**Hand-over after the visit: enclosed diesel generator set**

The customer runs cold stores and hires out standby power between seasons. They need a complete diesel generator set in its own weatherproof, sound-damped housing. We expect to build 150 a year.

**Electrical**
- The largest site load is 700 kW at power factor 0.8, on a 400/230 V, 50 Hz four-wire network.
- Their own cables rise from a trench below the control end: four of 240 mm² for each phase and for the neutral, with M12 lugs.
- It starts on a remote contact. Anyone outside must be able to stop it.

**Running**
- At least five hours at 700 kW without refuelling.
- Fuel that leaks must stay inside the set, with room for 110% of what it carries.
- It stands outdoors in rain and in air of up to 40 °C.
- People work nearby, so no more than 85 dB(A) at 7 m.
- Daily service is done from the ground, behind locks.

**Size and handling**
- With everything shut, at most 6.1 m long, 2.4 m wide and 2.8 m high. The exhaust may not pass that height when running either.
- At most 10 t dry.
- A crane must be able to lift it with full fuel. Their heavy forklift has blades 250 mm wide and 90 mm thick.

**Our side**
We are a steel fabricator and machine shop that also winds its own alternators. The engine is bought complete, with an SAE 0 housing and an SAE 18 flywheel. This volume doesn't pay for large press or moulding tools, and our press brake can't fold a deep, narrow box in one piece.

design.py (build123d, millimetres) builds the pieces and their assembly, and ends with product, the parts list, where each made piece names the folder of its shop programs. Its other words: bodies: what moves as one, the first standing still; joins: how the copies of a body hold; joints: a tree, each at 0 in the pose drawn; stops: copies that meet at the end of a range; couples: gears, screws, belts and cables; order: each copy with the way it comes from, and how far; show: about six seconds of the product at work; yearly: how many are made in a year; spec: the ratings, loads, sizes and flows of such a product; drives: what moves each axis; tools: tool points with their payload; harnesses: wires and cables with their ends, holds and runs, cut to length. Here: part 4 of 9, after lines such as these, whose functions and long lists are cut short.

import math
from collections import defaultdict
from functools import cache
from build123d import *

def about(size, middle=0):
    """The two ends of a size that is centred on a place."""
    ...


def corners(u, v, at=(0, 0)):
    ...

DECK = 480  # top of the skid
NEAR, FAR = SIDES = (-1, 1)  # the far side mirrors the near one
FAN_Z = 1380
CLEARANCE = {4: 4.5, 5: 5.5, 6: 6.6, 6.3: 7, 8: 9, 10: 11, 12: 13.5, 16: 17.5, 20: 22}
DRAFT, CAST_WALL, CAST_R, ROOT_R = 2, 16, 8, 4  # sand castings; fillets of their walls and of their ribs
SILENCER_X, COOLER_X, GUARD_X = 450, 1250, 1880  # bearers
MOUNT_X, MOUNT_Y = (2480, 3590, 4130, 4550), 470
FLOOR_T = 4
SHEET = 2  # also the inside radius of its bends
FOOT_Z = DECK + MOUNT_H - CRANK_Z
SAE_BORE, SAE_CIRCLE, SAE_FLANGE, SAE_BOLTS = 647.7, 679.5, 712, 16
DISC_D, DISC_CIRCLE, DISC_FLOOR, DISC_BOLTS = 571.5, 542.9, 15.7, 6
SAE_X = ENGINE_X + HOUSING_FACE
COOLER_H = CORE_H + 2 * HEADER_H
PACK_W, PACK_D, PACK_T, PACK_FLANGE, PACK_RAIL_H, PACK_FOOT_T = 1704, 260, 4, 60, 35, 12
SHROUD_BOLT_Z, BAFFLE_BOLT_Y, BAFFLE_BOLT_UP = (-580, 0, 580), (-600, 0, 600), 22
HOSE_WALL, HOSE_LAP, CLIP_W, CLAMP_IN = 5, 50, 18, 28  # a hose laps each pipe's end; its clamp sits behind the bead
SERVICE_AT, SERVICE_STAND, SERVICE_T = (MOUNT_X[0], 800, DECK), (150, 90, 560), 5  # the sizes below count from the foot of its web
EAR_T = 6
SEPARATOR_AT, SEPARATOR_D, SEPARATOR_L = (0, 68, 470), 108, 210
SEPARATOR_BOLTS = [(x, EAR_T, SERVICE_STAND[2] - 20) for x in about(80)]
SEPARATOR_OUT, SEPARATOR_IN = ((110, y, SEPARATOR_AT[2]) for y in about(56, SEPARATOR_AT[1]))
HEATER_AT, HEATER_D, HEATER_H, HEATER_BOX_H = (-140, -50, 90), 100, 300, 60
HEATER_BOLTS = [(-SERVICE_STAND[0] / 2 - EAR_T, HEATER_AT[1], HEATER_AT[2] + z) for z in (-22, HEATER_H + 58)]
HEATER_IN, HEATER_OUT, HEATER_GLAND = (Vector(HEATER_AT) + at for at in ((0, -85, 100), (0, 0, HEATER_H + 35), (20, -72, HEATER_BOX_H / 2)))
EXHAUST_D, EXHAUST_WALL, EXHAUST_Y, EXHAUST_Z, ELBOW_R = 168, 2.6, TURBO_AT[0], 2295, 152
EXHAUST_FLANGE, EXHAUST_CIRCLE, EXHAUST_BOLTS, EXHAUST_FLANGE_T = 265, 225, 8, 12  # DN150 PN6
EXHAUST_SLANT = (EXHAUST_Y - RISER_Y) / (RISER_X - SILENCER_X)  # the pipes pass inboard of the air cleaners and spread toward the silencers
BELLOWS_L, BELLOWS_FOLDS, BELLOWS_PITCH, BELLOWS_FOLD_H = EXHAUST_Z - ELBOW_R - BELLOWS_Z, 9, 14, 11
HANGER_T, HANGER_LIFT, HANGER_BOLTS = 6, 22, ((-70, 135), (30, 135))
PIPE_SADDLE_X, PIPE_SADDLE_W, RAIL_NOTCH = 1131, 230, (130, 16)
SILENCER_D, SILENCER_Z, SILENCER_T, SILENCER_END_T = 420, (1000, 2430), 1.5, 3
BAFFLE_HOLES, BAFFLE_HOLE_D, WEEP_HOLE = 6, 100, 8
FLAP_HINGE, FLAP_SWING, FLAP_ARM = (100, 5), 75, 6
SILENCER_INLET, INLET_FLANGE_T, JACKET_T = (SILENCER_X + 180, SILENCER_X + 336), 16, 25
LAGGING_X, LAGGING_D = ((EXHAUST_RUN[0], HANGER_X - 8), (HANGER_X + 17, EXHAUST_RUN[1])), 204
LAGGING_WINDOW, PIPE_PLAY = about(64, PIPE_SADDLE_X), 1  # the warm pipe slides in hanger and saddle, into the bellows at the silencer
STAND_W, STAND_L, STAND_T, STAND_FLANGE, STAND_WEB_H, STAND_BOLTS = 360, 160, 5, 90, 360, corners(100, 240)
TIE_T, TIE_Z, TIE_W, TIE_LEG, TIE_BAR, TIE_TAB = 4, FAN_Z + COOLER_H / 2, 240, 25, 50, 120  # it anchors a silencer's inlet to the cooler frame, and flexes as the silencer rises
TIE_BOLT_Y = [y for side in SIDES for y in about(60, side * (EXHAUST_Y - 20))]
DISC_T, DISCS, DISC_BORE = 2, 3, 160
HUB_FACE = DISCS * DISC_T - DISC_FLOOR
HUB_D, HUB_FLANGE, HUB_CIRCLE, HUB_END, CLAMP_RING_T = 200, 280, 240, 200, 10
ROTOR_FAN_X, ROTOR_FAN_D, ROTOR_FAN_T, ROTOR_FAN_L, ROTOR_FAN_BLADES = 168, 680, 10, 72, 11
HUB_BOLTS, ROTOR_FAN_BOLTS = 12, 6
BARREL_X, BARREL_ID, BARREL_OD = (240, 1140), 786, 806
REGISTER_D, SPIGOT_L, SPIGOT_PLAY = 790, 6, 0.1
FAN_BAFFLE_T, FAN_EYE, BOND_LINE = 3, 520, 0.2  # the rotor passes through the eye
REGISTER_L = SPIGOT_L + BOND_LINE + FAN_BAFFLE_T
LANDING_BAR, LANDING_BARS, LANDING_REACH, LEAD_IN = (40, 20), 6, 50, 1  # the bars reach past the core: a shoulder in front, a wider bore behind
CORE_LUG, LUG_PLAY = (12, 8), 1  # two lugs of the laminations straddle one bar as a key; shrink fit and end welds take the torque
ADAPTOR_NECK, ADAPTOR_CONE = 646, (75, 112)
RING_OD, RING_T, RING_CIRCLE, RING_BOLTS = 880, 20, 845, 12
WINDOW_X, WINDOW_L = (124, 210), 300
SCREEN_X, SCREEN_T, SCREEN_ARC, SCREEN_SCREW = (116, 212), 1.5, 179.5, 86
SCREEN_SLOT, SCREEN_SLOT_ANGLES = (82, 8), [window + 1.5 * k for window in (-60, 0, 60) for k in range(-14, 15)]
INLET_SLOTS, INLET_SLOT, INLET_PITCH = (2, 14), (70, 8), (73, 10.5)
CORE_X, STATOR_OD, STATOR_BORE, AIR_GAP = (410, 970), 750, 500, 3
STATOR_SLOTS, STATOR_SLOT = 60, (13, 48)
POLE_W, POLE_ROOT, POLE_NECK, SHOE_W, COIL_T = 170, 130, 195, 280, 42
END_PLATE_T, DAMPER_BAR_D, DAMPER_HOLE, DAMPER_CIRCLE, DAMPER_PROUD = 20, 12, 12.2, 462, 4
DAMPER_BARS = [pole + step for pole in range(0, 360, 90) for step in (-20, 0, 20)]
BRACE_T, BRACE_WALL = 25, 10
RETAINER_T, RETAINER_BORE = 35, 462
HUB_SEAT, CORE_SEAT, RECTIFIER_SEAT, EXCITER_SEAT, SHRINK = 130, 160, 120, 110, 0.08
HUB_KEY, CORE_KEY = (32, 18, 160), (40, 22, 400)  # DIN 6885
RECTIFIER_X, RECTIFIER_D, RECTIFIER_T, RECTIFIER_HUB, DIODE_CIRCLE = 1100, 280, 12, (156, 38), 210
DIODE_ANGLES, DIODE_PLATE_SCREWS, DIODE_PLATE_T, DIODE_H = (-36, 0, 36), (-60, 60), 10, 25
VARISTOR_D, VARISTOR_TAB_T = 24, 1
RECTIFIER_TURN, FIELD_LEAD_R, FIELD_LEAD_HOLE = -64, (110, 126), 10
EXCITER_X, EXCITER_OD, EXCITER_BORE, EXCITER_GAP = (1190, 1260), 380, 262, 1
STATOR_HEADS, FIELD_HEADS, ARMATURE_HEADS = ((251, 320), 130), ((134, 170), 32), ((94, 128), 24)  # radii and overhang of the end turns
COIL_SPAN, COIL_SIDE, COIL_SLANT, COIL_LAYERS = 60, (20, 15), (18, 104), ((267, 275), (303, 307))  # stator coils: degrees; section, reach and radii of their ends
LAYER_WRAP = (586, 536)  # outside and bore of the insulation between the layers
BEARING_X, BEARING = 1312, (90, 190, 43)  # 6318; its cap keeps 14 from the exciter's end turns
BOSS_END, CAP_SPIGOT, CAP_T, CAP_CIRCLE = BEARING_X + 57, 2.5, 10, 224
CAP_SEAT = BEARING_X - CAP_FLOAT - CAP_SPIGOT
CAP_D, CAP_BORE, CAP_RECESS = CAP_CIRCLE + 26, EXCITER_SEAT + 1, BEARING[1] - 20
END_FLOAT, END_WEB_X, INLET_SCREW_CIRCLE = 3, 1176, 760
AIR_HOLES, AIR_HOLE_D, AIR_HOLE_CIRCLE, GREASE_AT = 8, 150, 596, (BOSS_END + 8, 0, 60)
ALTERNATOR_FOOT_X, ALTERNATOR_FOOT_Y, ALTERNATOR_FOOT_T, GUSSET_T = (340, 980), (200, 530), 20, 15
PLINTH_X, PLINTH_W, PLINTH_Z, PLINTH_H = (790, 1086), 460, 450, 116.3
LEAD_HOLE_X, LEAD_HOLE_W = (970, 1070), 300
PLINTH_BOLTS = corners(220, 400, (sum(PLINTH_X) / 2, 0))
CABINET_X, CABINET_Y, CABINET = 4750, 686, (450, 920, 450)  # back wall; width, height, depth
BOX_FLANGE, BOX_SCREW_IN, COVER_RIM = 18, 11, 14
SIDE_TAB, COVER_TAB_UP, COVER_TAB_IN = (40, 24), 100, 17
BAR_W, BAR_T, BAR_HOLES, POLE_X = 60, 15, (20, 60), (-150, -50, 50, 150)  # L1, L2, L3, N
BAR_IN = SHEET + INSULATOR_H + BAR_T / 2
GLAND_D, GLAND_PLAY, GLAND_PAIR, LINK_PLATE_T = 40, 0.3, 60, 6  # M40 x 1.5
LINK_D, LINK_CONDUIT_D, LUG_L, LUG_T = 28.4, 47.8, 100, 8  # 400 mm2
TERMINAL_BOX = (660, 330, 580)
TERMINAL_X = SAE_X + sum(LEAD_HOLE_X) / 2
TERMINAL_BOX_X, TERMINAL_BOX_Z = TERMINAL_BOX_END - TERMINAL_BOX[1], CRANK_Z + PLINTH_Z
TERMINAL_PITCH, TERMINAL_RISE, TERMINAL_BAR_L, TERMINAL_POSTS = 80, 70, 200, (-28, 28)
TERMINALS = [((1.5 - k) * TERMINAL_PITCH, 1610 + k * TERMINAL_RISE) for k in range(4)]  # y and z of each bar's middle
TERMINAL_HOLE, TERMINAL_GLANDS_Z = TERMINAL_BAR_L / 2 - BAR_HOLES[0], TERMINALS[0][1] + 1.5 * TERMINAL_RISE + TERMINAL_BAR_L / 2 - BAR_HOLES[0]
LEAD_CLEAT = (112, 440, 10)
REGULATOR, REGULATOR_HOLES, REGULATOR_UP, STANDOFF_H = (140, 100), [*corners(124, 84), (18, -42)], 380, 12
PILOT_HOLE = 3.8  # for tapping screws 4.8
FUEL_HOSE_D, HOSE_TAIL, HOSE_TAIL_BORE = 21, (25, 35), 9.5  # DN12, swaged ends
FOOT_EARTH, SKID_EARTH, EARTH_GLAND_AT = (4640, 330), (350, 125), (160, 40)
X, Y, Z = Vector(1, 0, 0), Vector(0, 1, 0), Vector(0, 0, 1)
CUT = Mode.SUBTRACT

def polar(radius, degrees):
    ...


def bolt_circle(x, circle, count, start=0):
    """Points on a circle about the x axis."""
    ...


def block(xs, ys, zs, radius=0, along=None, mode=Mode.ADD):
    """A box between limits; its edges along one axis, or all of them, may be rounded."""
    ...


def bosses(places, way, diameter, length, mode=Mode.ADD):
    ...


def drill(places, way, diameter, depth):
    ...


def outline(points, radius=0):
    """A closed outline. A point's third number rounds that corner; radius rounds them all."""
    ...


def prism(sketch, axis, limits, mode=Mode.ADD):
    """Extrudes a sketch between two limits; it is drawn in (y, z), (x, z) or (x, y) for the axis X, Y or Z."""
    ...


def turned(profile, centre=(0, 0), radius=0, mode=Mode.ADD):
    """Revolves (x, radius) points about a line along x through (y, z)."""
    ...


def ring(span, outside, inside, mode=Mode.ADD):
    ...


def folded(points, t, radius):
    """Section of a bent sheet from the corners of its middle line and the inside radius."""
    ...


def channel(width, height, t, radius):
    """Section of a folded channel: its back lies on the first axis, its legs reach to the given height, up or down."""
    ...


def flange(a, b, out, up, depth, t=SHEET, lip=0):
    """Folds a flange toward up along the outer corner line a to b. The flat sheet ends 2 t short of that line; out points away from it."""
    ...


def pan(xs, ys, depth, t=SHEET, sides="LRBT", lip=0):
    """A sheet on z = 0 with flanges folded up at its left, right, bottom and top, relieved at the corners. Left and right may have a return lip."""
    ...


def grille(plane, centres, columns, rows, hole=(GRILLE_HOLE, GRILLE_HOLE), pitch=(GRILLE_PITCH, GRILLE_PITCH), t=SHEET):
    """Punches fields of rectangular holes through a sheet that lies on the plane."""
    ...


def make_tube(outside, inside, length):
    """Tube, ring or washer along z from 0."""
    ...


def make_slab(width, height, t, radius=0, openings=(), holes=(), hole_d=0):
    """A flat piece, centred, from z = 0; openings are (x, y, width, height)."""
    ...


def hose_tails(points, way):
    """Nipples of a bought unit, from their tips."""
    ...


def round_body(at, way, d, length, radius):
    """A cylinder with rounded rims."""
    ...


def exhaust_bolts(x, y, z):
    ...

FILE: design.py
def make_service_stand():
    width, depth, height = SERVICE_STAND
    with BuildPart() as stand:
        prism(channel(width, -depth, SERVICE_T, SERVICE_T), Z, (0, height))
        drill(SEPARATOR_BOLTS, -Y, 8, EAR_T + SERVICE_T)
        drill(HEATER_BOLTS, X, 8, EAR_T + SERVICE_T)
    return stand.part


def make_separator():
    """Head with both ports and the priming knob, and the spin-on element."""
    x, y, z = SEPARATOR_AT
    with BuildPart() as separator:
        block(about(116), (0, EAR_T), (z - 20, SERVICE_STAND[2] - 4), 10, Axis.Y)
        block(about(140), (2, y + SEPARATOR_D / 2 + 4), about(44, z), 16, Axis.Z)
        bosses([SEPARATOR_IN, SEPARATOR_OUT], -X, HOSE_TAIL[0], 50)
        round_body((x, y, z + 14), Z, 40, 30, 8)
        round_body((x, y, z - SEPARATOR_L), Z, SEPARATOR_D, SEPARATOR_L - 18, 6)
        drill(SEPARATOR_BOLTS, -Y, CLEARANCE[8], EAR_T)
    return separator.part


def make_separator_bowl():
    with BuildPart() as bowl:
        bosses([(0, 0, 0)], -Z, SEPARATOR_D - 14, 65)
        fillet(bowl.edges().sort_by(Axis.Z)[0], 24)
        bosses([(0, 0, -65)], -Z, 20, 22)  # water drain
    return bowl.part


def make_heater():
    """An upright tank over its terminal box: warm coolant rises to the engine by itself."""
    (x, y, z), face = HEATER_AT, -SERVICE_STAND[0] / 2
    with BuildPart() as heater:
        block(about(HEATER_D + 8, x), about(HEATER_D + 8, y), (z, z + HEATER_BOX_H), 12, Axis.Z)
        round_body((x, y, z + 30), Z, HEATER_D, HEATER_H - 30, 20)
        block((face - EAR_T, face), about(40, y), (HEATER_BOLTS[0][2] - 15, HEATER_BOLTS[1][2] + 15), 10, Axis.X)
        block((x, face), about(16, y), (z + 10, z + HEATER_H - 30))
        hose_tails([HEATER_IN], Y)
        hose_tails([HEATER_OUT], -Z)
        bosses([HEATER_GLAND], Y, 22, 20)
        drill(HEATER_BOLTS, X, CLEARANCE[8], EAR_T)
    return heater.part


# ================================================================ exhaust
EXHAUST_BORE, PIPE_HOLE = EXHAUST_D - 2 * EXHAUST_WALL, EXHAUST_D + 0.3


def pipe_y(x):
    """How far an exhaust pipe lies from the centre line."""
    return round(EXHAUST_Y - (x - SILENCER_X) * EXHAUST_SLANT, 1)


def make_exhaust_tube(span):
    return make_tube(EXHAUST_D, EXHAUST_BORE, span[1] - span[0])


def make_wrap(span):
    """A straight length of lagging along x."""
    with BuildPart() as wrap:
        ring(span, LAGGING_D, EXHAUST_D)
        for x in (span[0] + 40, span[1] - 40):
            ring(about(CLIP_W, x), LAGGING_D + 1.6, EXHAUST_D)
            bosses([(x, LAGGING_D / 2 + 5, -16)], Z, 10, 32)  # worm screw
    return wrap.part


def make_long_lagging():
    """From the silencer's bellows to the hanger; it is open underneath at the saddle."""
    with BuildPart() as lagging:
        add(make_wrap(LAGGING_X[0]))
        block(LAGGING_WINDOW, about(LAGGING_D), (-LAGGING_D, -5), mode=CUT)
    return lagging.part


def make_elbow_lagging():
    """From the hanger round the elbow, in that one's frame."""
    with BuildPart() as lagging:
        add(make_elbow(LAGGING_D, EXHAUST_D))
        add(Pos(-ELBOW_R, 0, ELBOW_R) * make_wrap((LAGGING_X[1][0] - LAGGING_X[1][1], 0)))
    return lagging.part


def make_exhaust_flange(t, hole=CLEARANCE[16]):
    """A flange or its gasket."""
    with BuildPart() as plate:
        add(make_tube(EXHAUST_FLANGE, EXHAUST_BORE, t))
        drill(exhaust_bolts(0, 0, 0), Z, hole, t)
    return plate.part


def make_elbow(outside=EXHAUST_D, inside=EXHAUST_BORE):
    with BuildPart() as elbow:
        with BuildSketch():
            Circle(outside / 2)
            Circle(inside / 2, mode=CUT)
        revolve(axis=Axis((-ELBOW_R, 0, 0), -Y), revolution_arc=90)
    return elbow.part


def make_bellows():
    """A flange at z = 0, and a weld end."""
    r, start = EXHAUST_D / 2, (BELLOWS_L - BELLOWS_FOLDS * BELLOWS_PITCH) / 2
    fold = [(r, 1), (r + BELLOWS_FOLD_H, 4), (r + BELLOWS_FOLD_H, BELLOWS_PITCH - 4), (r, BELLOWS_PITCH - 1)]
    folds = [(u, start + k * BELLOWS_PITCH + v) for k in range(BELLOWS_FOLDS) for u, v in fold]
    with BuildPart() as bellows:
        with BuildSketch(Plane.XZ):
            Polygon((EXHAUST_BORE / 2, 0), (r, 0), *folds, (r, BELLOWS_L), (EXHAUST_BORE / 2, BELLOWS_L), align=None)
        revolve(axis=Axis.Z)
        add(make_exhaust_flange(EXHAUST_FLANGE_T))
    return bellows.part


def make_silencer_shell():
    with BuildPart() as shell:
        add(make_tube(SILENCER_D, SILENCER_D - 2 * SILENCER_T, SILENCER_Z[1] - SILENCER_Z[0]))
        drill([(0, 0, EXHAUST_Z - SILENCER_Z[0])], X, PIPE_HOLE, SILENCER_D)
    return shell.part


def make_silencer_jacket():
    with BuildPart() as jacket:
        add(make_tube(SILENCER_D + 2 * JACKET_T, SILENCER_D, SILENCER_Z[1] - SILENCER_Z[0]))
        drill([(0, 0, EXHAUST_Z - SILENCER_Z[0])], X, EXHAUST_D + 4, SILENCER_D)
    return jacket.part


def make_silencer_baffle():
    with BuildPart() as baffle:
        with BuildSketch():
            Circle(SILENCER_D / 2 - SILENCER_T - 0.15)
            Circle(PIPE_HOLE / 2, mode=CUT)
            with PolarLocations((SILENCER_D + EXHAUST_D) / 4, BAFFLE_HOLES):
                Circle(BAFFLE_HOLE_D / 2, mode=CUT)
        extrude(amount=SILENCER_END_T)
    return baffle.part


def make_exhaust_hanger():
    """A hook on the lifting beam, open toward +y; the origin is the pipe's axis."""
    r = EXHAUST_D / 2
    with BuildPart() as hanger:
        with BuildSketch(Plane.YZ) as plate:
            add(outline([(-r - 30, -r - 30, r + 20), (r - 20, -r - 30, 15), (r - 20, r + 76, 15), (-r - 30, r + 76, 15)]))
            with Locations((0, (HANGER_LIFT + PIPE_PLAY) / 2)):
                SlotCenterToCenter(HANGER_LIFT, EXHAUST_D + PIPE_PLAY, rotation=90, mode=CUT)
            with Locations((0, HANGER_LIFT)):
                Rectangle(r, EXHAUST_D + 2 * PIPE_PLAY, align=(Align.MIN, Align.CENTER), mode=CUT)
            with Locations(*HANGER_BOLTS):
                Circle(CLEARANCE[8] / 2, mode=CUT)
        extrude(plate.sketch, HANGER_T / 2, both=True)
    return hanger.part


def make_exhaust_saddle():
    """It carries both pipes on the coolers' top rail, and closes the baffle's slots under them; z = 0 is the pipes' axis."""
    span, rail = 2 * pipe_y(PIPE_SADDLE_X), FAN_Z + COOLER_H / 2 - EXHAUST_Z
    with BuildPart() as saddle:
        block(about(HANGER_T), about(span + PIPE_SADDLE_W), (rail + PACK_T, -10))
        drill([(-HANGER_T / 2, y, PIPE_PLAY / 2) for y in about(span)], X, EXHAUST_D + PIPE_PLAY, HANGER_T)
        drill([(-HANGER_T / 2, y, rail + BAFFLE_BOLT_UP) for y in (0, *TIE_BOLT_Y)], X, CLEARANCE[10], HANGER_T)
    return saddle.part


def make_flap_clamp():
    """z = 0 is the tail pipe's end. The floor of its fork stops the open flap."""
    x, z = FLAP_HINGE
    with BuildPart() as clamp:
        bosses([(0, 0, -6)], -Z, EXHAUST_D + 6, 26)
        block((0, x + 8), about(18), (-32, z + 6))
        block((-EXHAUST_D / 2 - 22, 0), about(10), (-32, -6))
        bosses([(-EXHAUST_D / 2 - 12, -14, -19)], Y, 12, 28)  # clamping screw
        drill([(0, 0, -32)], Z, EXHAUST_D, 32)
        drill([(0, 0, -6)], Z, EXHAUST_D + 18, 20)
        with Locations(Pos(x, 0, z) * Rot(0, FLAP_SWING, 0)):
            block((-40, 40), about(FLAP_ARM + 0.4), (-FLAP_ARM / 2, 40), mode=CUT)
        block((0, x + 8), about(FLAP_ARM + 0.4), (-1, z + 6), mode=CUT)
        bosses([(x, -9, z)], Y, 5, 18)
    return clamp.part


def make_rain_flap():
    x, z = FLAP_HINGE
    with BuildPart() as flap:
        bosses([(0, 0, 0)], Z, EXHAUST_D + 12, SHEET)
        block((-30, x + 50), about(FLAP_ARM), about(FLAP_ARM, z))
        block((x + 42, x + 70), about(60), (z - 9, z + 4), 3)  # counterweight
        bosses([(x, -FLAP_ARM / 2, z)], Y, 11, FLAP_ARM)
        drill([(x, -FLAP_ARM / 2, z)], Y, 5.2, FLAP_ARM)
    return flap.part


def make_silencer_web():
    """It braces the two legs against each other."""
    return make_slab(STAND_W - 2 * STAND_T, STAND_WEB_H, STAND_T)


def make_silencer_stand():
    """The leg on the +y side of the silencer's axis."""
    web, toe, low, high = (STAND_W - STAND_T) / 2, STAND_W / 2 - STAND_FLANGE, STAND_T / 2, SILENCER_Z[0] - SILENCER_END_T - DECK - STAND_T / 2
    with BuildPart() as stand:
        prism(folded([(toe, low), (web, low), (web, high), (toe, high)], STAND_T, STAND_T), X, about(STAND_L))
        drill([(u, v, 0) for u, v in STAND_BOLTS if v > 0], Z, CLEARANCE[12], STAND_T)
    return stand.part


def make_silencer_tie():
    """The far one: a flat stirrup that is welded behind the inlet's flange and leaves its bolts free. The origin is its underside on the silencer's axis."""
    back, rail, half = SILENCER_INLET[1] - SILENCER_X, COOLER_X - PACK_D / 2 - SILENCER_X, TIE_W / 2
    bolts = [y - EXHAUST_Y for y in TIE_BOLT_Y if y > 0]
    middle, waist, slant = sum(bolts) / 2, (back + rail) / 2, Rot(0, 0, -math.degrees(math.atan(EXHAUST_SLANT)))

    def plan(side):
        return side + [(x, -y, *corner) for x, y, *corner in reversed(side)]

    with BuildPart() as tie:
        prism(Pos(0, middle) * outline(plan([(rail - 2 * TIE_T, TIE_TAB / 2), (rail - TIE_LEG, TIE_TAB / 2), (waist, half), (back - TIE_BAR, half, TIE_LEG)])), Z, (0, TIE_T))
        window = outline(plan([(rail - TIE_BAR, TIE_TAB / 2 - TIE_LEG + 8), (waist, half - TIE_LEG - 3), (back, half - TIE_LEG - 8)]), 15)
        prism(slant * window, Z, (0, TIE_T), CUT)
        flange(*((rail, y, 0) for y in about(TIE_TAB, middle)), X, Z, PACK_RAIL_H, TIE_T)
        drill([(rail, y, BAFFLE_BOLT_UP) for y in bolts], -X, CLEARANCE[8] + 1, TIE_T)
    return tie.part


# ================================================================ alternator: on the x axis, from the SAE face
def spokes(xs, width, radii, count, start=0, step=None, mode=Mode.ADD):
    """Radial bars or slots round the x axis, the first toward +y turned by start."""
    bar = Solid.make_box(xs[1] - xs[0], radii[1] - radii[0], width, Plane((xs[0], radii[0], -width / 2)))
    add([bar.rotate(Axis.X, start + k * (step or 360 / count)) for k in range(count)], mode=mode)

def drafted(length):
    return length * math.tan(math.radians(DRAFT))


def ribs(root, tip, thickness, radii, slopes, count):
    """Cast ribs or blades round the x axis, drafted and filleted at the root; slopes shorten them toward the tip, inside and outside."""
    sunk, half = root - math.copysign(1, tip - root), thickness / 2
    foot = half + drafted(abs(tip - root))
    flank = [(sunk, foot + ROOT_R + 1), (root, foot + ROOT_R + 1), (root, foot, ROOT_R), (tip, half, half / 2)]
    with BuildPart() as rib:
        prism(outline(flank + [(x, -v, *corner) for x, v, *corner in reversed(flank)]), Y, radii)
        prism(outline([(sunk, radii[0]), (tip, radii[0] + slopes[0]), (tip, radii[1] - slopes[1]), (sunk, radii[1])]), Z, about(6 * foot), Mode.INTERSECT)
    add([rib.part.rotate(Axis.X, k * 360 / count) for k in range(count)])


def ring_bolts(x):
    return bolt_circle(x, RING_CIRCLE, RING_BOLTS, 180 / RING_BOLTS)


def key_seat(seat, key):
    """Heights of a key's underside and top above the axis."""
    return seat / 2 - 0.6 * key[1], seat / 2 + 0.4 * key[1]


PILOT_R = (REGISTER_D - SPIGOT_PLAY) / 2
SCREEN_SCREWS = [Vector(0, *polar(side, angle)) for side in SIDES for angle in (SCREEN_SCREW, -SCREEN_SCREW)]


def adaptor_inside(past=0):
    """Its cast inside as (x, radius), from the engine's end."""
    (x0, x1), (low, high) = (-SPIGOT_L - past, BARREL_X[0] + SPIGOT_L + past), (x + CAST_WALL / 2 for x in ADAPTOR_CONE)
    neck, drum = ADAPTOR_NECK / 2 - CAST_WALL + 2, BARREL_OD / 2 - CAST_WALL - 2
    return [(x0, neck - drafted(low - x0)), (low, neck, CAST_R + CAST_WALL), (high + 2, drum, CAST_R), (x1, drum + drafted(x1 - high - 2))]


def adaptor_windows(radii, mode):
    """One opposite each bolt of the coupling discs."""
    with BuildPart() as window:
        block(WINDOW_X, radii, about(WINDOW_L), 2 * CAST_R, Axis.Y)
    add([window.part.rotate(Axis.X, k * 360 / DISC_BOLTS) for k in range(DISC_BOLTS)], mode=mode)


def adaptor_outside():
    """Its turned outside, from spigot to spigot."""
    face, outer, neck = BARREL_X[0], BARREL_OD / 2, ADAPTOR_NECK / 2
    spigot = (SAE_BORE - SPIGOT_PLAY) / 2  # SAE 0 spigot
    return [(-SPIGOT_L, spigot - 1), (1 - SPIGOT_L, spigot), (0, spigot), (0, SAE_FLANGE / 2), (RING_T, SAE_FLANGE / 2), (RING_T, neck, ROOT_R),
            (ADAPTOR_CONE[0], neck, CAST_R), (ADAPTOR_CONE[1], outer, ROOT_R), (face - RING_T, outer, 3), (face - RING_T, RING_OD / 2), (face, RING_OD / 2),
            (face, PILOT_R), (face + SPIGOT_L - 1, PILOT_R), (face + SPIGOT_L, PILOT_R - 1)]


def make_adaptor():
    with BuildPart() as adaptor:
        turned([*adaptor_outside(), *reversed(adaptor_inside())])
        adaptor_windows((ADAPTOR_NECK / 2, BARREL_OD / 2 + 1), CUT)
        drill(bolt_circle(0, SAE_CIRCLE, SAE_BOLTS, 180 / SAE_BOLTS), X, CLEARANCE[12], RING_T)
        drill(ring_bolts(BARREL_X[0]), -X, CLEARANCE[12], RING_T)
        for out in SCREEN_SCREWS:
            drill([X * sum(SCREEN_X) / 2 + out * (BARREL_OD / 2 + 1)], -out, 6, CAST_WALL + 4)
    return adaptor.part


def make_outlet_screen():
    """One half, on the +y side."""
    inner, middle = BARREL_OD / 2, sum(SCREEN_X) / 2
    with BuildPart() as screen:
        with BuildSketch(Plane.XY.rotated((-SCREEN_ARC / 2, 0, 0))):
            with Locations((middle, inner + SCREEN_T / 2)):
                Rectangle(SCREEN_X[1] - SCREEN_X[0], SCREEN_T)
        revolve(axis=Axis.X, revolution_arc=SCREEN_ARC)
        for out in SCREEN_SCREWS[2:]:
            drill([X * middle + out * (inner - 1)], out, CLEARANCE[6], 5)
        slot = Solid.make_box(SCREEN_SLOT[0], 5, SCREEN_SLOT[1], Plane((middle - SCREEN_SLOT[0] / 2, inner - 1, -SCREEN_SLOT[1] / 2)))
        add([slot.rotate(Axis.X, angle) for angle in SCREEN_SLOT_ANGLES], mode=CUT)
    return screen.part


LEAD_HOLE_ARC = 2 * math.degrees(math.asin(LEAD_HOLE_W / BARREL_OD))


def make_barrel():
    """Rolled plate; the registers at its ends are bored in line after welding."""
    with BuildPart() as barrel:
        ring(BARREL_X, BARREL_OD, BARREL_ID)
        for x, way in zip(BARREL_X, (X, -X)):
            drill([(x, 0, 0)], way, REGISTER_D, REGISTER_L)
        y, z = polar(BARREL_OD, 90 - LEAD_HOLE_ARC / 2)
        prism(outline([(0, 0), (y, z), (-y, z)]), X, LEAD_HOLE_X, CUT)
    return barrel.part


def make_barrel_ring():
    with BuildPart() as flange_ring:
        ring((0, RING_T), RING_OD, BARREL_OD + 0.3)
        drill(ring_bolts(0), X, 12, RING_T)
    return flange_ring.part


def make_landing_bar():
    """Flat bar, bored for the core after welding; air passes between the bars."""
    width, t = LANDING_BAR
    with BuildPart() as bar:
        top = math.sqrt((BARREL_ID / 2) ** 2 - (width / 2) ** 2)
        block((CORE_X[0] - LANDING_REACH, CORE_X[1] + LANDING_REACH), about(width), (top - t, top))
        drill([(CORE_X[0], 0, 0)], X, STATOR_OD - SHRINK, CORE_X[1] - CORE_X[0])
        drill([(CORE_X[1], 0, 0)], X, STATOR_OD + LEAD_IN, LANDING_REACH)
    return bar.part


def make_alternator_foot():
    """It has an earth hole at each end, so that it fits both sides."""
    (x0, x1), (y0, y1) = ALTERNATOR_FOOT_X, ALTERNATOR_FOOT_Y
    middle = Vector(SAE_X + (x0 + x1) / 2, (y0 + y1) / 2)
    earth = Vector(FOOT_EARTH) - middle
    with BuildPart() as foot:
        add(make_slab(x1 - x0, y1 - y0, ALTERNATOR_FOOT_T, 12, holes=[Vector(x, MOUNT_Y) - middle for x in MOUNT_X[2:]], hole_d=CLEARANCE[16]))
        drill([(way * earth.X, earth.Y, 0) for way in SIDES], Z, 10, ALTERNATOR_FOOT_T)
    return foot.part


def make_foot_gusset():
    (y0, y1), sole = ALTERNATOR_FOOT_Y, FOOT_Z + ALTERNATOR_FOOT_T
    with BuildPart() as gusset:
        prism(outline([(y0 + 10, sole), (y1 - 15, sole), (y1 - 15, sole + 30), (BARREL_OD / 2 + 10, -80), (y0 + 10, -80)]), X, about(GUSSET_T))
        drill([(-GUSSET_T / 2, 0, 0)], X, BARREL_OD, GUSSET_T)
    return gusset.part


def make_plinth():
    """It lies flanges down on the barrel."""
    with BuildPart() as plinth:
        pan(PLINTH_X, about(PLINTH_W), PLINTH_H, FLOOR_T)
        drill([(PLINTH_X[0], 0, PLINTH_Z)], X, BARREL_OD, PLINTH_X[1] - PLINTH_X[0])
        block(LEAD_HOLE_X, about(LEAD_HOLE_W), (0, FLOOR_T), 15, Axis.Z, CUT)
        drill([(x, y, 0) for x, y in PLINTH_BOLTS], Z, 8, FLOOR_T)
    return plinth.part


BRACKET_LIP_R, BRACKET_WEB_X = PILOT_R - CAST_WALL, END_WEB_X - CAST_WALL


def bracket_spigot():
    """The end bracket's spigot and flange as (x, radius)."""
    face = BARREL_X[1]
    return [(face - SPIGOT_L, PILOT_R - 1), (face - SPIGOT_L + 1, PILOT_R), (face, PILOT_R), (face, RING_OD / 2), (face + RING_T, RING_OD / 2)]


def bracket_outside():
    """From the flange over the web and the exciter's drum to the bearing's boss."""
    drum, back, bore = EXCITER_OD / 2 + CAST_WALL, BEARING_X + CAST_WALL, BEARING[1] / 2
    return [(BARREL_X[1] + RING_T, BARREL_OD / 2, ROOT_R), (END_WEB_X, REGISTER_D / 2 + 3, ROOT_R), (END_WEB_X, drum + drafted(back - END_WEB_X), CAST_R), (back, drum, 2 * CAST_R),
            (back, bore + 36, 3 * CAST_R), (BOSS_END, bore + 32), (BOSS_END, bore), (GREASE_AT[0], bore - 8), (GREASE_AT[0], 0)]


def bracket_inside():
    """From the grease room over the bearing's seat to the exciter's."""
    seat, bore, floor, cap = (EXCITER_OD - SHRINK) / 2, BEARING[1] / 2, BEARING_X + BEARING[2] + END_FLOAT, CAP_SEAT
    return [(floor + 6, 0), (floor + 6, bore - 10), (floor, bore - 10), (floor, bore), (cap + 2, bore), (cap, bore + 2), (cap, seat - 6, CAST_R), (EXCITER_X[1], seat - 6),
            (EXCITER_X[1], seat), (EXCITER_X[0] - 2, seat), (EXCITER_X[0] - 6, seat + 1), (BRACKET_WEB_X, seat + 1)]


def bracket_ribs_and_holes():
    ribs(BRACKET_WEB_X, BARREL_X[1], 10, (EXCITER_OD / 2 + 8, BRACKET_LIP_R - 6), (20, 30), AIR_HOLES)
    taper = (AIR_HOLE_D / 2, AIR_HOLE_D / 2 + drafted(CAST_WALL), CAST_WALL)
    add([Solid.make_cone(*taper, Plane(at, z_dir=X)) for at in bolt_circle(BRACKET_WEB_X, AIR_HOLE_CIRCLE, AIR_HOLES, 180 / AIR_HOLES)], mode=CUT)


def make_end_bracket():
    lip = BARREL_X[1] - SPIGOT_L
    with BuildPart() as bracket:
        turned([(lip, BRACKET_LIP_R + drafted(BRACKET_WEB_X - lip)), *bracket_spigot(), *bracket_outside(), *bracket_inside(), (BRACKET_WEB_X, BRACKET_LIP_R, ROOT_R)])
        bracket_ribs_and_holes()
        drill(ring_bolts(BARREL_X[1]), X, CLEARANCE[12], RING_T)
        drill(bolt_circle(END_WEB_X, INLET_SCREW_CIRCLE, 4), -X, 6, 14)
        drill(bolt_circle(BOSS_END, CAP_CIRCLE, 4, 45), -X, CLEARANCE[8], BOSS_END - CAP_SEAT)
        drill([GREASE_AT], -X, 10, CAST_WALL)
    return bracket.part


def make_grease_nipple():
    with BuildPart() as nipple:
        with BuildSketch(Plane.XZ):
            Polygon((0, -7), (5, -7), (5, 0), (4, 4), (2.2, 7), (3.2, 9), (2.2, 11.5), (0, 11.5), align=None)
        revolve(axis=Axis.Z)
        with BuildSketch():
            RegularPolygon(5.5, 6, major_radius=False)
        extrude(amount=4)
    return nipple.part


def make_bearing_cap():
    """It keeps the grease in; x = 0 is the end of its spigot."""
    with BuildPart() as cap:
        ring((-CAP_SPIGOT - CAP_T, -CAP_SPIGOT), CAP_D, CAP_BORE)
        ring((-CAP_SPIGOT, 0), BEARING[1] - SPIGOT_PLAY, CAP_RECESS)
        drill(bolt_circle(-CAP_SPIGOT, CAP_CIRCLE, 4, 45), -X, 8, CAP_T)
    return cap.part


def make_inlet_screen():
    with BuildPart() as screen:
        ring((0, SCREEN_T), REGISTER_D - 6, 440)
        drill(bolt_circle(0, INLET_SCREW_CIRCLE, 4), X, CLEARANCE[6], SCREEN_T)
        for at in bolt_circle(0, AIR_HOLE_CIRCLE, AIR_HOLES, 180 / AIR_HOLES):
            grille(Plane(at, x_dir=at, z_dir=X), [(0, 0)], *INLET_SLOTS, INLET_SLOT, INLET_PITCH, SCREEN_T)
    return screen.part


# slots: their number, width and radii, and the width of their mouths at the air gap
STATOR_SLOTTING = (STATOR_SLOTS, STATOR_SLOT[0], (STATOR_BORE / 2 + 2, STATOR_BORE / 2 + 2 + STATOR_SLOT[1]), 4)
FIELD_SLOTTING = (12, 30, (EXCITER_BORE / 2 + 4, EXCITER_BORE / 2 + 35), 14)
ARMATURE_SLOTTING = (36, 9, (EXCITER_BORE / 2 - 31, EXCITER_BORE / 2 - 4), 3)


def make_core(span, outside, bore, slotting):
    """A stack of laminations with half-closed slots."""
    count, width, radii, mouth = slotting
    with BuildPart() as core:
        ring(span, outside, bore)
        spokes(span, width, radii, count, mode=CUT)
        spokes(span, mouth, about(12, radii[0] if radii[0] - bore / 2 < outside / 2 - radii[1] else radii[1]), count, mode=CUT)
    return core.part


def make_stator_core():
    (width, height), r = CORE_LUG, STATOR_OD / 2
    with BuildPart() as lugs:
        for y in about(LANDING_BAR[0] + 2 * LUG_PLAY + width):
            block(CORE_X, about(width, y), about(2 * height, r), 2, Axis.X)
    with BuildPart() as core:
        add(make_core(CORE_X, STATOR_OD, STATOR_BORE, STATOR_SLOTTING))
        add(lugs.part.rotate(Axis.X, 180 / LANDING_BARS))
    return core.part


def make_field_core(stock=0):
    return make_core(EXCITER_X, EXCITER_OD + stock, EXCITER_BORE, FIELD_SLOTTING)


def make_armature_core(stock=0):
    return make_core(EXCITER_X, EXCITER_BORE - 2 * EXCITER_GAP, EXCITER_SEAT - stock, ARMATURE_SLOTTING)


def end_turns(span, heads, overhang, start=0):
    """A round-edged ring beyond each end of a core; heads are its inner and outer radius."""
    for x, way in zip(span, SIDES):
        near, far = x + way * (start or overhang / 8), x + way * overhang
        corner = min(abs(far - near), heads[1] - heads[0]) // 4
        turned([(near, heads[0]), (near, heads[1], corner / 2), (far, heads[1], corner), (far, heads[0], corner)])


def slot_bars(span, slotting, reach):
    """The room that the conductors fill in the slots, with their liners and wedges."""
    count, width, radii, _ = slotting
    spokes((span[0] - reach, span[1] + reach), width, radii, count)


def coil_side(xs, radii, turn):
    """The slanting stretch of a coil's end, between two radii, from its slot round to its nose."""
    start, end = (Vector(x, *polar(r, way * turn / 2)) for x, r, way in zip(xs, radii, SIDES))
    return Solid.extrude(Face.make_rect(*COIL_SIDE, Plane(start, x_dir=Y, z_dir=X)), end - start).rotate(Axis.X, turn / 2)


def make_stator_winding():
    """Diamond coils in two layers, lashed to a ring at the core and laced at their noses. Their joins lie on top of the rear ends."""
    (inner, outer), overhang = STATOR_HEADS
    with BuildPart() as winding:
        slot_bars(CORE_X, STATOR_SLOTTING, COIL_SLANT[0] - 1)
        end_turns(CORE_X, (inner + 8, outer), overhang, COIL_SLANT[1] - 1)
        for x, way in zip(CORE_X, SIDES):
            ring(about(6, x + way * COIL_SLANT[0]), 2 * (outer - 4), 2 * inner)
            ring(sorted(x + way * u for u in COIL_SLANT), *LAYER_WRAP)
            layers = [coil_side([x + way * u for u in COIL_SLANT], radii, hand * COIL_SPAN / 2) for radii, hand in zip(COIL_LAYERS, SIDES)]
            add([side.rotate(Axis.X, k * 360 / STATOR_SLOTS) for side in layers for k in range(STATOR_SLOTS)])
        joins = outline([(CORE_X[1] + u, r) for u, r in ((COIL_SLANT[0], outer - 18), (COIL_SLANT[0], outer + 0.5), (overhang - 10, outer + 0.5), (overhang - 10, outer - 18))])
        revolve(Rot(90 - COIL_SPAN / 2, 0, 0) * joins, Axis.X, COIL_SPAN)
    return winding.part


def make_exciter_winding(slotting, heads, overhang):
    with BuildPart() as winding:
        end_turns(EXCITER_X, heads, overhang)
        slot_bars(EXCITER_X, slotting, overhang / 4)
    return winding.part


SHAFT_L = BEARING_X + BEARING[2] + 2
SHAFT_STEPS = [(0, HUB_SEAT + SHRINK), (HUB_END, 150), (CORE_X[0] - 25, CORE_SEAT + 16), (CORE_X[0], CORE_SEAT + SHRINK), (CORE_X[1] + 4, 140),
               (RECTIFIER_X, RECTIFIER_SEAT + SHRINK), (EXCITER_X[0], EXCITER_SEAT + SHRINK), (BEARING_X, BEARING[0] + 0.02)]  # where each diameter begins
SHAFT_KEYS = ((HUB_END / 2, HUB_SEAT, HUB_KEY), (sum(CORE_X) / 2, CORE_SEAT, CORE_KEY))
FREE_SHOULDERS, SHOULDER_R, RELIEF = (SHAFT_STEPS[2][0], SHAFT_STEPS[4][0]), 6, (4, 0.4)


def shaft_profile():
    """Free shoulders are filleted; those that a part seats on have a relief groove. Each step has a lead-in."""
    (length, depth), (_, first), (_, last) = RELIEF, SHAFT_STEPS[0], SHAFT_STEPS[-1]
    points = [(0, 0), (0, first / 2 - 1), (3, first / 2)]
    for (_, before), (x, after) in zip(SHAFT_STEPS, SHAFT_STEPS[1:]):
        way, low, high = math.copysign(1, before - after), min(before, after) / 2, max(before, after) / 2
        root = [(x, low, SHOULDER_R)] if x in FREE_SHOULDERS else [(x + way * length, low), (x + way * (length - 1.5), low - depth), (x, low - depth, depth)]
        points += [*root, (x, high - 1), (x - way * 3, high)][::-int(way)]
    return points + [(SHAFT_L - 2, last / 2), (SHAFT_L, last / 2 - 1), (SHAFT_L, 0)]


def make_shaft():
    with BuildPart() as shaft:
        turned(shaft_profile())
        for x, seat, key in SHAFT_KEYS:
            with Locations((x, 0, key_seat(seat, key)[0])):
                add(make_key(key), mode=CUT)
    return shaft.part


def make_key(key):
    width, height, length = key
    with BuildPart() as bar:
        with BuildSketch():
            SlotOverall(length, width)
        extrude(amount=height)
    return bar.part


def pole_star(span, pole_w, outside, bore):
    """Four salient poles on a square yoke, with the holes of the damper bars under their faces."""
    pole = [(POLE_ROOT, -pole_w / 2), (POLE_NECK, -pole_w / 2), (POLE_NECK, -SHOE_W / 2), (STATOR_BORE / 2, -SHOE_W / 2)]
    pole += [(r, -v) for r, v in reversed(pole)] + [(POLE_ROOT, POLE_ROOT)]
    with BuildSketch() as star:
        Polygon(*(Vector(p).rotate(Axis.Z, 90 * k) for k in range(4) for p in pole), align=None)
        Circle(outside / 2, mode=Mode.INTERSECT)
        Circle(bore / 2, mode=CUT)
        with Locations(*(polar(DAMPER_CIRCLE / 2, angle) for angle in DAMPER_BARS)):
            Circle(DAMPER_HOLE / 2, mode=CUT)
    prism(star.sketch, X, span)


def make_rotor_core(stock=0):
    with BuildPart() as core:
        pole_star(CORE_X, POLE_W, STATOR_BORE - 2 * AIR_GAP, CORE_SEAT - stock)
        block(CORE_X, about(CORE_KEY[0]), (0, key_seat(CORE_SEAT, CORE_KEY)[1] + 0.4), mode=CUT)
    return core.part


def make_rotor_end_plate():
    """It shorts the damper bars, presses the stack, and carries the ends of the field coils."""
    with BuildPart() as plate:
        pole_star((0, END_PLATE_T), POLE_W - 2 * END_PLATE_T, STATOR_BORE - 2 * AIR_GAP - 1, CORE_SEAT + 25)
    return plate.part


def make_damper_bar():
    with BuildPart() as bar:
        bosses([(0, 0, 0)], X, DAMPER_BAR_D, CORE_X[1] - CORE_X[0] + 2 * (END_PLATE_T + DAMPER_PROUD))
    return bar.part


def make_coil_brace():
    """It wedges two field coils apart and lies under their poles' tips; x and y count from the rotor's axis."""
    flank, tip = POLE_W / 2 + COIL_T, SHOE_W / 2
    half, low, high = [(POLE_ROOT + 8, flank), (POLE_NECK, flank), (POLE_NECK, tip + 6)], flank + BRACE_WALL, POLE_NECK - BRACE_WALL / 2
    with BuildPart() as brace:
        prism(outline(half + [(v, u) for u, v in reversed(half)], 2), Z, about(BRACE_T))
        prism(outline([(low, low), (high, low), (low, high)], 6), Z, about(BRACE_T), CUT)  # the rotor's air passes here
    return brace.part


def make_coil_retainer():
    """It lies over the end turns of all four field coils and takes their centrifugal force."""
    with BuildPart() as retainer:
        with BuildSketch(mode=Mode.PRIVATE) as eye:
            Circle(RETAINER_BORE / 2)
            Rectangle(2 * POLE_NECK, 2 * POLE_NECK, mode=Mode.INTERSECT)
            fillet(eye.vertices(), 12)
        bosses([(0, 0, 0)], Z, STATOR_BORE - 2 * AIR_GAP - 1, RETAINER_T)
        prism(eye.sketch, Z, (0, RETAINER_T), CUT)
    return retainer.part


def make_field_coil():
    """Round the pole that points to +z, centred on the core."""
    eye, corner = CORE_X[1] - CORE_X[0] + 2 * END_PLATE_T, END_PLATE_T
    with BuildPart() as coil:
        with BuildSketch(Plane.XY.offset(POLE_ROOT)):
            RectangleRounded(eye + 2 * COIL_T, POLE_W + 2 * COIL_T, corner + COIL_T)
            RectangleRounded(eye, POLE_W, corner, mode=CUT)
        extrude(amount=POLE_NECK - POLE_ROOT)
    return coil.part


def hub_waist(past=0):
    """The cast waist between the hub's flanges, as (x, radius)."""
    r, rim, slope = HUB_D / 2, HUB_FLANGE / 2 + past, 0.15
    return [(HUB_FACE + 36 - slope * (rim - r), rim), (HUB_FACE + 36, r, CAST_R), (ROTOR_FAN_X - 26, r, CAST_R), (ROTOR_FAN_X - 26 + slope * (rim - r), rim)]


def hub_faces():
    """The turned disc end, fan end and bore, as (x, radius)."""
    r, rim, pilot, bore, nose = HUB_D / 2, HUB_FLANGE / 2, (DISC_BORE - SPIGOT_PLAY) / 2, HUB_SEAT / 2, -DISC_FLOOR - 1
    return ([(nose, pilot - 1), (-DISC_FLOOR, pilot), (HUB_FACE, pilot), (HUB_FACE, rim)], [(ROTOR_FAN_X, rim), (ROTOR_FAN_X, r), (HUB_END - 2, r), (HUB_END, r - 2)],
            [(HUB_END, bore + 2), (HUB_END - 2, bore), (-DISC_FLOOR, bore), (nose, bore + 1)])


def make_hub():
    disc_end, fan_end, bore = hub_faces()
    with BuildPart() as hub:
        turned([*disc_end, *hub_waist(), *fan_end, *bore])
        block((-DISC_FLOOR - 1, HUB_END), about(HUB_KEY[0]), (0, key_seat(HUB_SEAT, HUB_KEY)[1] + 0.4), mode=CUT)
        drill(bolt_circle(HUB_FACE, HUB_CIRCLE, HUB_BOLTS), X, 16, 36)
        drill(bolt_circle(ROTOR_FAN_X, HUB_CIRCLE, ROTOR_FAN_BOLTS), -X, 12, 26)
    return hub.part


def make_coupling_disc():
    with BuildPart() as disc:
        ring((0, DISC_T), DISC_D - SPIGOT_PLAY, DISC_BORE)  # SAE 18 disc
        drill(bolt_circle(0, DISC_CIRCLE, DISC_BOLTS) + bolt_circle(0, HUB_CIRCLE, HUB_BOLTS), X, 16.7, DISC_T)
    return disc.part


def make_clamp_ring():
    with BuildPart() as clamp:
        ring((-CLAMP_RING_T, 0), HUB_FLANGE, HUB_D)
        drill(bolt_circle(0, HUB_CIRCLE, HUB_BOLTS), -X, CLEARANCE[16], CLAMP_RING_T)
    return clamp.part


ROTOR_FAN_WEB, ROTOR_FAN_BOSS = (1, ROTOR_FAN_T - 1), HUB_FLANGE + 10


def fan_blades():
    ribs(ROTOR_FAN_WEB[1], ROTOR_FAN_L, 5, (190, ROTOR_FAN_D / 2 - 3), (40, 3), ROTOR_FAN_BLADES)


def make_rotor_fan():
    """Radial blades on a back plate; the boss is faced on both sides."""
    with BuildPart() as fan:
        ring(ROTOR_FAN_WEB, ROTOR_FAN_D, HUB_FLANGE)
        ring((0, ROTOR_FAN_T), ROTOR_FAN_BOSS, HUB_D + SPIGOT_PLAY)
        fan_blades()
        drill(bolt_circle(0, HUB_CIRCLE, ROTOR_FAN_BOLTS), X, CLEARANCE[12], ROTOR_FAN_T)
    return fan.part


def make_fan_baffle():
    """It shrouds the blades, so that the fan draws only through the machine. It is bonded into the barrel's register, behind the adaptor's spigot."""
    return make_tube(REGISTER_D - 2 * BOND_LINE, FAN_EYE, FAN_BAFFLE_T)


def make_rectifier_disc():
    with BuildPart() as disc:
        ring((0, RECTIFIER_T), RECTIFIER_D, RECTIFIER_SEAT)
        ring((0, RECTIFIER_HUB[1]), RECTIFIER_HUB[0], RECTIFIER_SEAT)
        drill([(0, *polar(side * DIODE_CIRCLE / 2, a)) for side in SIDES for a in DIODE_PLATE_SCREWS], X, 6, RECTIFIER_T)
        drill([(0, 0, r) for r in FIELD_LEAD_R], X, FIELD_LEAD_HOLE, RECTIFIER_T)
    return disc.part


def make_diode_plate():
    """Half ring that is heat sink and pole for three diodes."""
    with BuildPart() as plate:
        ring((0, DIODE_PLATE_T), DIODE_CIRCLE + 44, DIODE_CIRCLE - 44)
        block((0, DIODE_PLATE_T), (-RECTIFIER_D, 12), about(RECTIFIER_D), mode=CUT)
        drill([(0, *polar(DIODE_CIRCLE / 2, a)) for a in DIODE_PLATE_SCREWS], X, CLEARANCE[6], DIODE_PLATE_T)
        drill([(0, *polar(DIODE_CIRCLE / 2, a)) for a in DIODE_ANGLES], X, 8, DIODE_PLATE_T)
    return plate.part


def make_diode():
    with BuildPart() as diode:
        with BuildSketch():
            RegularPolygon(8.5, 6, major_radius=False)
        extrude(amount=4)
        bosses([(0, 0, 0)], -Z, 8, 9)
        bosses([(0, 0, 4)], Z, 13, 8)
        block(about(7), about(1.5), (12, DIODE_H))
    return diode.part


def make_varistor():
    """It shields the diodes from surges of the poles; its tabs lie under the lower screws of both plates."""
    y, z = polar(DIODE_CIRCLE / 2, DIODE_PLATE_SCREWS[0])
    with BuildPart() as varistor:
        round_body((VARISTOR_TAB_T + 1, 0, z), X, VARISTOR_D, 9, 3)
        for side in SIDES:
            block((0, VARISTOR_TAB_T), (side * 10, side * (y + 8)), about(14, z))
            block((0, 6), (side * 10, side * (10 + VARISTOR_TAB_T)), about(14, z))
            drill([(0, side * y, z)], X, CLEARANCE[6], VARISTOR_TAB_T)
    return varistor.part


def make_bearing_ring(outer):
    bore, outside, width = BEARING
    with BuildPart() as race:
        if outer:
            add([make_tube(outside, 122.2, width), Pos(0, 0, width / 2 - 8) * make_tube(130, 120.2, 16)])
        else:
            add(make_tube(122, bore, width))
            add(Pos(0, 0, width / 2 - 8.1) * make_tube(130, 120, 16.2), mode=CUT)
    return race.part


# ================================================================ enclosures: x across, y along the wrapper, z from the back to the cover
def wrapper(size):
    width, height, depth = size
    prism(channel(width, depth, SHEET, SHEET), Y, (0, height))


def side_tab(size, side, up):
    """Folds a tab inward from the front edge of a side wall."""
    (width, _, depth), (length, reach) = size, SIDE_TAB
    block(about(SHEET, side * (width - SHEET) / 2), about(length + 3 * SHEET, up), (depth - 2.5 * SHEET, depth), mode=CUT)
    flange(*((side * width / 2, y, depth) for y in about(length, up)), Z, -side * X, reach)


def cover_screws(size):
    screws = corners(size[0] - 80, size[1] - 2 * BOX_SCREW_IN, (0, size[1] / 2))
    return screws[1::2] + [(x, COVER_TAB_UP) for x in about(size[0] - 2 * COVER_TAB_IN)] if size == CABINET else screws


def cover_tab(side):
    side_tab(CABINET, side, COVER_TAB_UP)
    drill([(side * (CABINET[0] / 2 - COVER_TAB_IN), COVER_TAB_UP, CABINET[2])], -Z, PILOT_HOLE, SHEET)


def box_end(size, screwed=True):
    """A pan welded into the wrapper: y from the back to the cover, z inward. A cover may screw into its front flange."""
    width, _, depth = size
    pan(about(width - 2 * SHEET), (SHEET, depth), BOX_FLANGE)
    if screwed:
        drill([(x, depth, BOX_SCREW_IN) for x in about(width - 80)], -Y, PILOT_HOLE, SHEET)


def box_cover(size, on_floor=False, screwed=True):
    """z = 0 is its outer face, +z inward."""
    width, height, _ = size
    over = 2 * SHEET + 0.5
    pan(about(width + 2 * over), (1 if on_floor else -over, height + over), COVER_RIM, sides="LRT" if on_floor else "LRBT")
    if screwed:
        drill([(x, y, 0) for x, y in cover_screws(size)], Z, CLEARANCE[5], SHEET)


def link_glands(pitch):
    return [((k - 1.5) * pitch, v) for k in range(4) for v in about(GLAND_PAIR)]


def link_plate_screws(pitch):
    return corners(3 * pitch + 84, 80)


def make_link_plate(pitch):
    """Aluminium, so that no steel closes round a single phase."""
    with BuildPart() as plate:
        add(make_slab(3 * pitch + 110, GLAND_PAIR + 70, LINK_PLATE_T, 8, holes=link_glands(pitch), hole_d=GLAND_D))
        drill([(u, v, 0) for u, v in link_plate_screws(pitch)], Z, 6, LINK_PLATE_T)
    return plate.part


def link_window(plane, pitch):
    add(plane * Pos(0, 0, -SHEET) * make_slab(3 * pitch + GLAND_D + 10, GLAND_PAIR + GLAND_D + 10, SHEET, 15), mode=CUT)
    drill([plane.from_local_coords(at) for at in link_plate_screws(pitch)], -plane.z_dir, CLEARANCE[6], SHEET)


POLE_PITCH = POLE_X[1] - POLE_X[0]
BOX_LINKS = Plane((-TERMINAL_BOX[0] / 2, TERMINAL_X - TERMINAL_BOX_X, TERMINAL_GLANDS_Z - TERMINAL_BOX_Z), x_dir=Z, z_dir=-X)
CABINET_LINKS = Plane((0, CABINET[1], BAR_IN), x_dir=X, z_dir=Y)


def make_terminal_box():
    shift = TERMINAL_BOX_X - SAE_X
    with BuildPart() as box:
        wrapper(TERMINAL_BOX)
        block(about(LEAD_HOLE_W), [x - shift for x in LEAD_HOLE_X], (0, SHEET), 15, Axis.Z, CUT)
        drill([(y, x - shift, 0) for x, y in PLINTH_BOLTS], Z, CLEARANCE[8], SHEET)
        link_window(BOX_LINKS, TERMINAL_RISE)
    return box.part


def make_terminal_box_end(regulator):
    with BuildPart() as end:
        box_end(TERMINAL_BOX)
        if regulator:
            drill([(x, REGULATOR_UP + y, 0) for x, y in REGULATOR_HOLES], Z, 7.1, SHEET)
        else:
            drill([(-y, z + v - TERMINAL_BOX_Z, 0) for y, z in TERMINALS for v in TERMINAL_POSTS], Z, CLEARANCE[10], SHEET)
    return end.part


def make_terminal_box_lid():
    with BuildPart() as lid:
        box_cover(TERMINAL_BOX)
    return lid.part


def make_terminal_bar():
    with BuildPart() as bar:
        block(about(BAR_T), about(BAR_W), about(TERMINAL_BAR_L))
        drill([(-BAR_T / 2, 0, way * TERMINAL_HOLE) for way in SIDES], X, CLEARANCE[12], BAR_T)
        drill([(-BAR_T / 2, 0, z) for z in TERMINAL_POSTS], X, CLEARANCE[10], BAR_T)
    return bar.part


def make_lead_cleat():
    """A comb between the two rows of stator leads: they go into its slots with their lugs on, and are lashed there against short-circuit forces."""
    length, width, t = LEAD_CLEAT
    with BuildPart() as cleat:
        with BuildSketch():
            RectangleRounded(length, width, 8)
            with Locations(*((x, y) for x in about(GLAND_PAIR + length) for y, _ in TERMINALS)):
                SlotCenterToCenter(length, LINK_D + 1.6, mode=CUT)
        extrude(amount=t)
        drill([(0, 0, 0)], Z, 20, t)
        drill([(SAE_X + x - TERMINAL_X, y, 0) for x, y in PLINTH_BOLTS[2:]] + [(0, y, 0) for y, _ in TERMINALS], Z, CLEARANCE[8], t)
    return cleat.part


def make_power_lug():
    """Its palm lies on z = 0, its barrel along x."""
    axis = (GLAND_PAIR - BAR_T) / 2
    with BuildPart() as lug:
        block((-20, 24), about(50), (0, LUG_T))
        fillet(lug.edges().filter_by(Axis.Z).group_by(Axis.X)[0], 16)
        for x, z, width, height, corner in ((24, LUG_T / 2, 50, LUG_T, 1), (46, axis, 33, 33, 10)):
            with BuildSketch(Plane.YZ.offset(x)) as section:
                with Locations((0, z)):
                    Rectangle(width, height)
                chamfer(section.vertices(), corner)
        loft(ruled=True)
        bosses([(46, 0, axis)], X, 36, LUG_L - 46)
        drill([(0, 0, 0)], Z, 13, LUG_T)  # lug M12
    return lug.part


def make_spacer_post(d, height, thread, depth, waist=0):
    """Insulator or rubber bobbin with a tapped insert at each end."""
    with BuildPart() as post:
        with BuildSketch(Plane.XZ):
            Polygon((0, 0), (d / 2 - waist, 0), (d / 2, 0.35 * height), (d / 2, 0.65 * height), (d / 2 - waist, height), (0, height), align=None)
        revolve(axis=Axis.Z)
        drill([(0, 0, 0), (0, 0, height - depth)], Z, thread, depth)
    return post.part


def make_gland(thread, cable):
    with BuildPart() as gland:
        with BuildSketch():
            RegularPolygon(thread / 2 + 3, 6, major_radius=False)
        extrude(amount=8)
        bosses([(0, 0, 8)], Z, thread + 4, 0.6 * thread)
        chamfer(gland.edges().sort_by(Axis.Z)[-1], thread / 10)
        bosses([(0, 0, 0)], -Z, thread, 12)
        drill([(0, 0, -12)], Z, cable, 2 * thread)
    return gland.part


def make_conduit_fitting():
    with BuildPart() as fitting:
        with BuildSketch():
            RegularPolygon(GLAND_D / 2 + 5, 6, major_radius=False)
        extrude(amount=8)
        bosses([(0, 0, 8)], Z, LINK_CONDUIT_D + 7, 32)
        chamfer(fitting.edges().sort_by(Axis.Z)[-1], 2)
        bosses([(0, 0, 0)], -Z, GLAND_D, 12)
        drill([(0, 0, 12)], Z, LINK_CONDUIT_D, 28)
        drill([(0, 0, -12)], Z, LINK_D + 3, 24)
    return fitting.part


def make_locknut(thread):
    with BuildPart() as nut:
        with BuildSketch():
            RegularPolygon(thread / 2 + 4, 6, major_radius=False)
            Circle(thread / 2, mode=CUT)
        extrude(amount=6)
    return nut.part
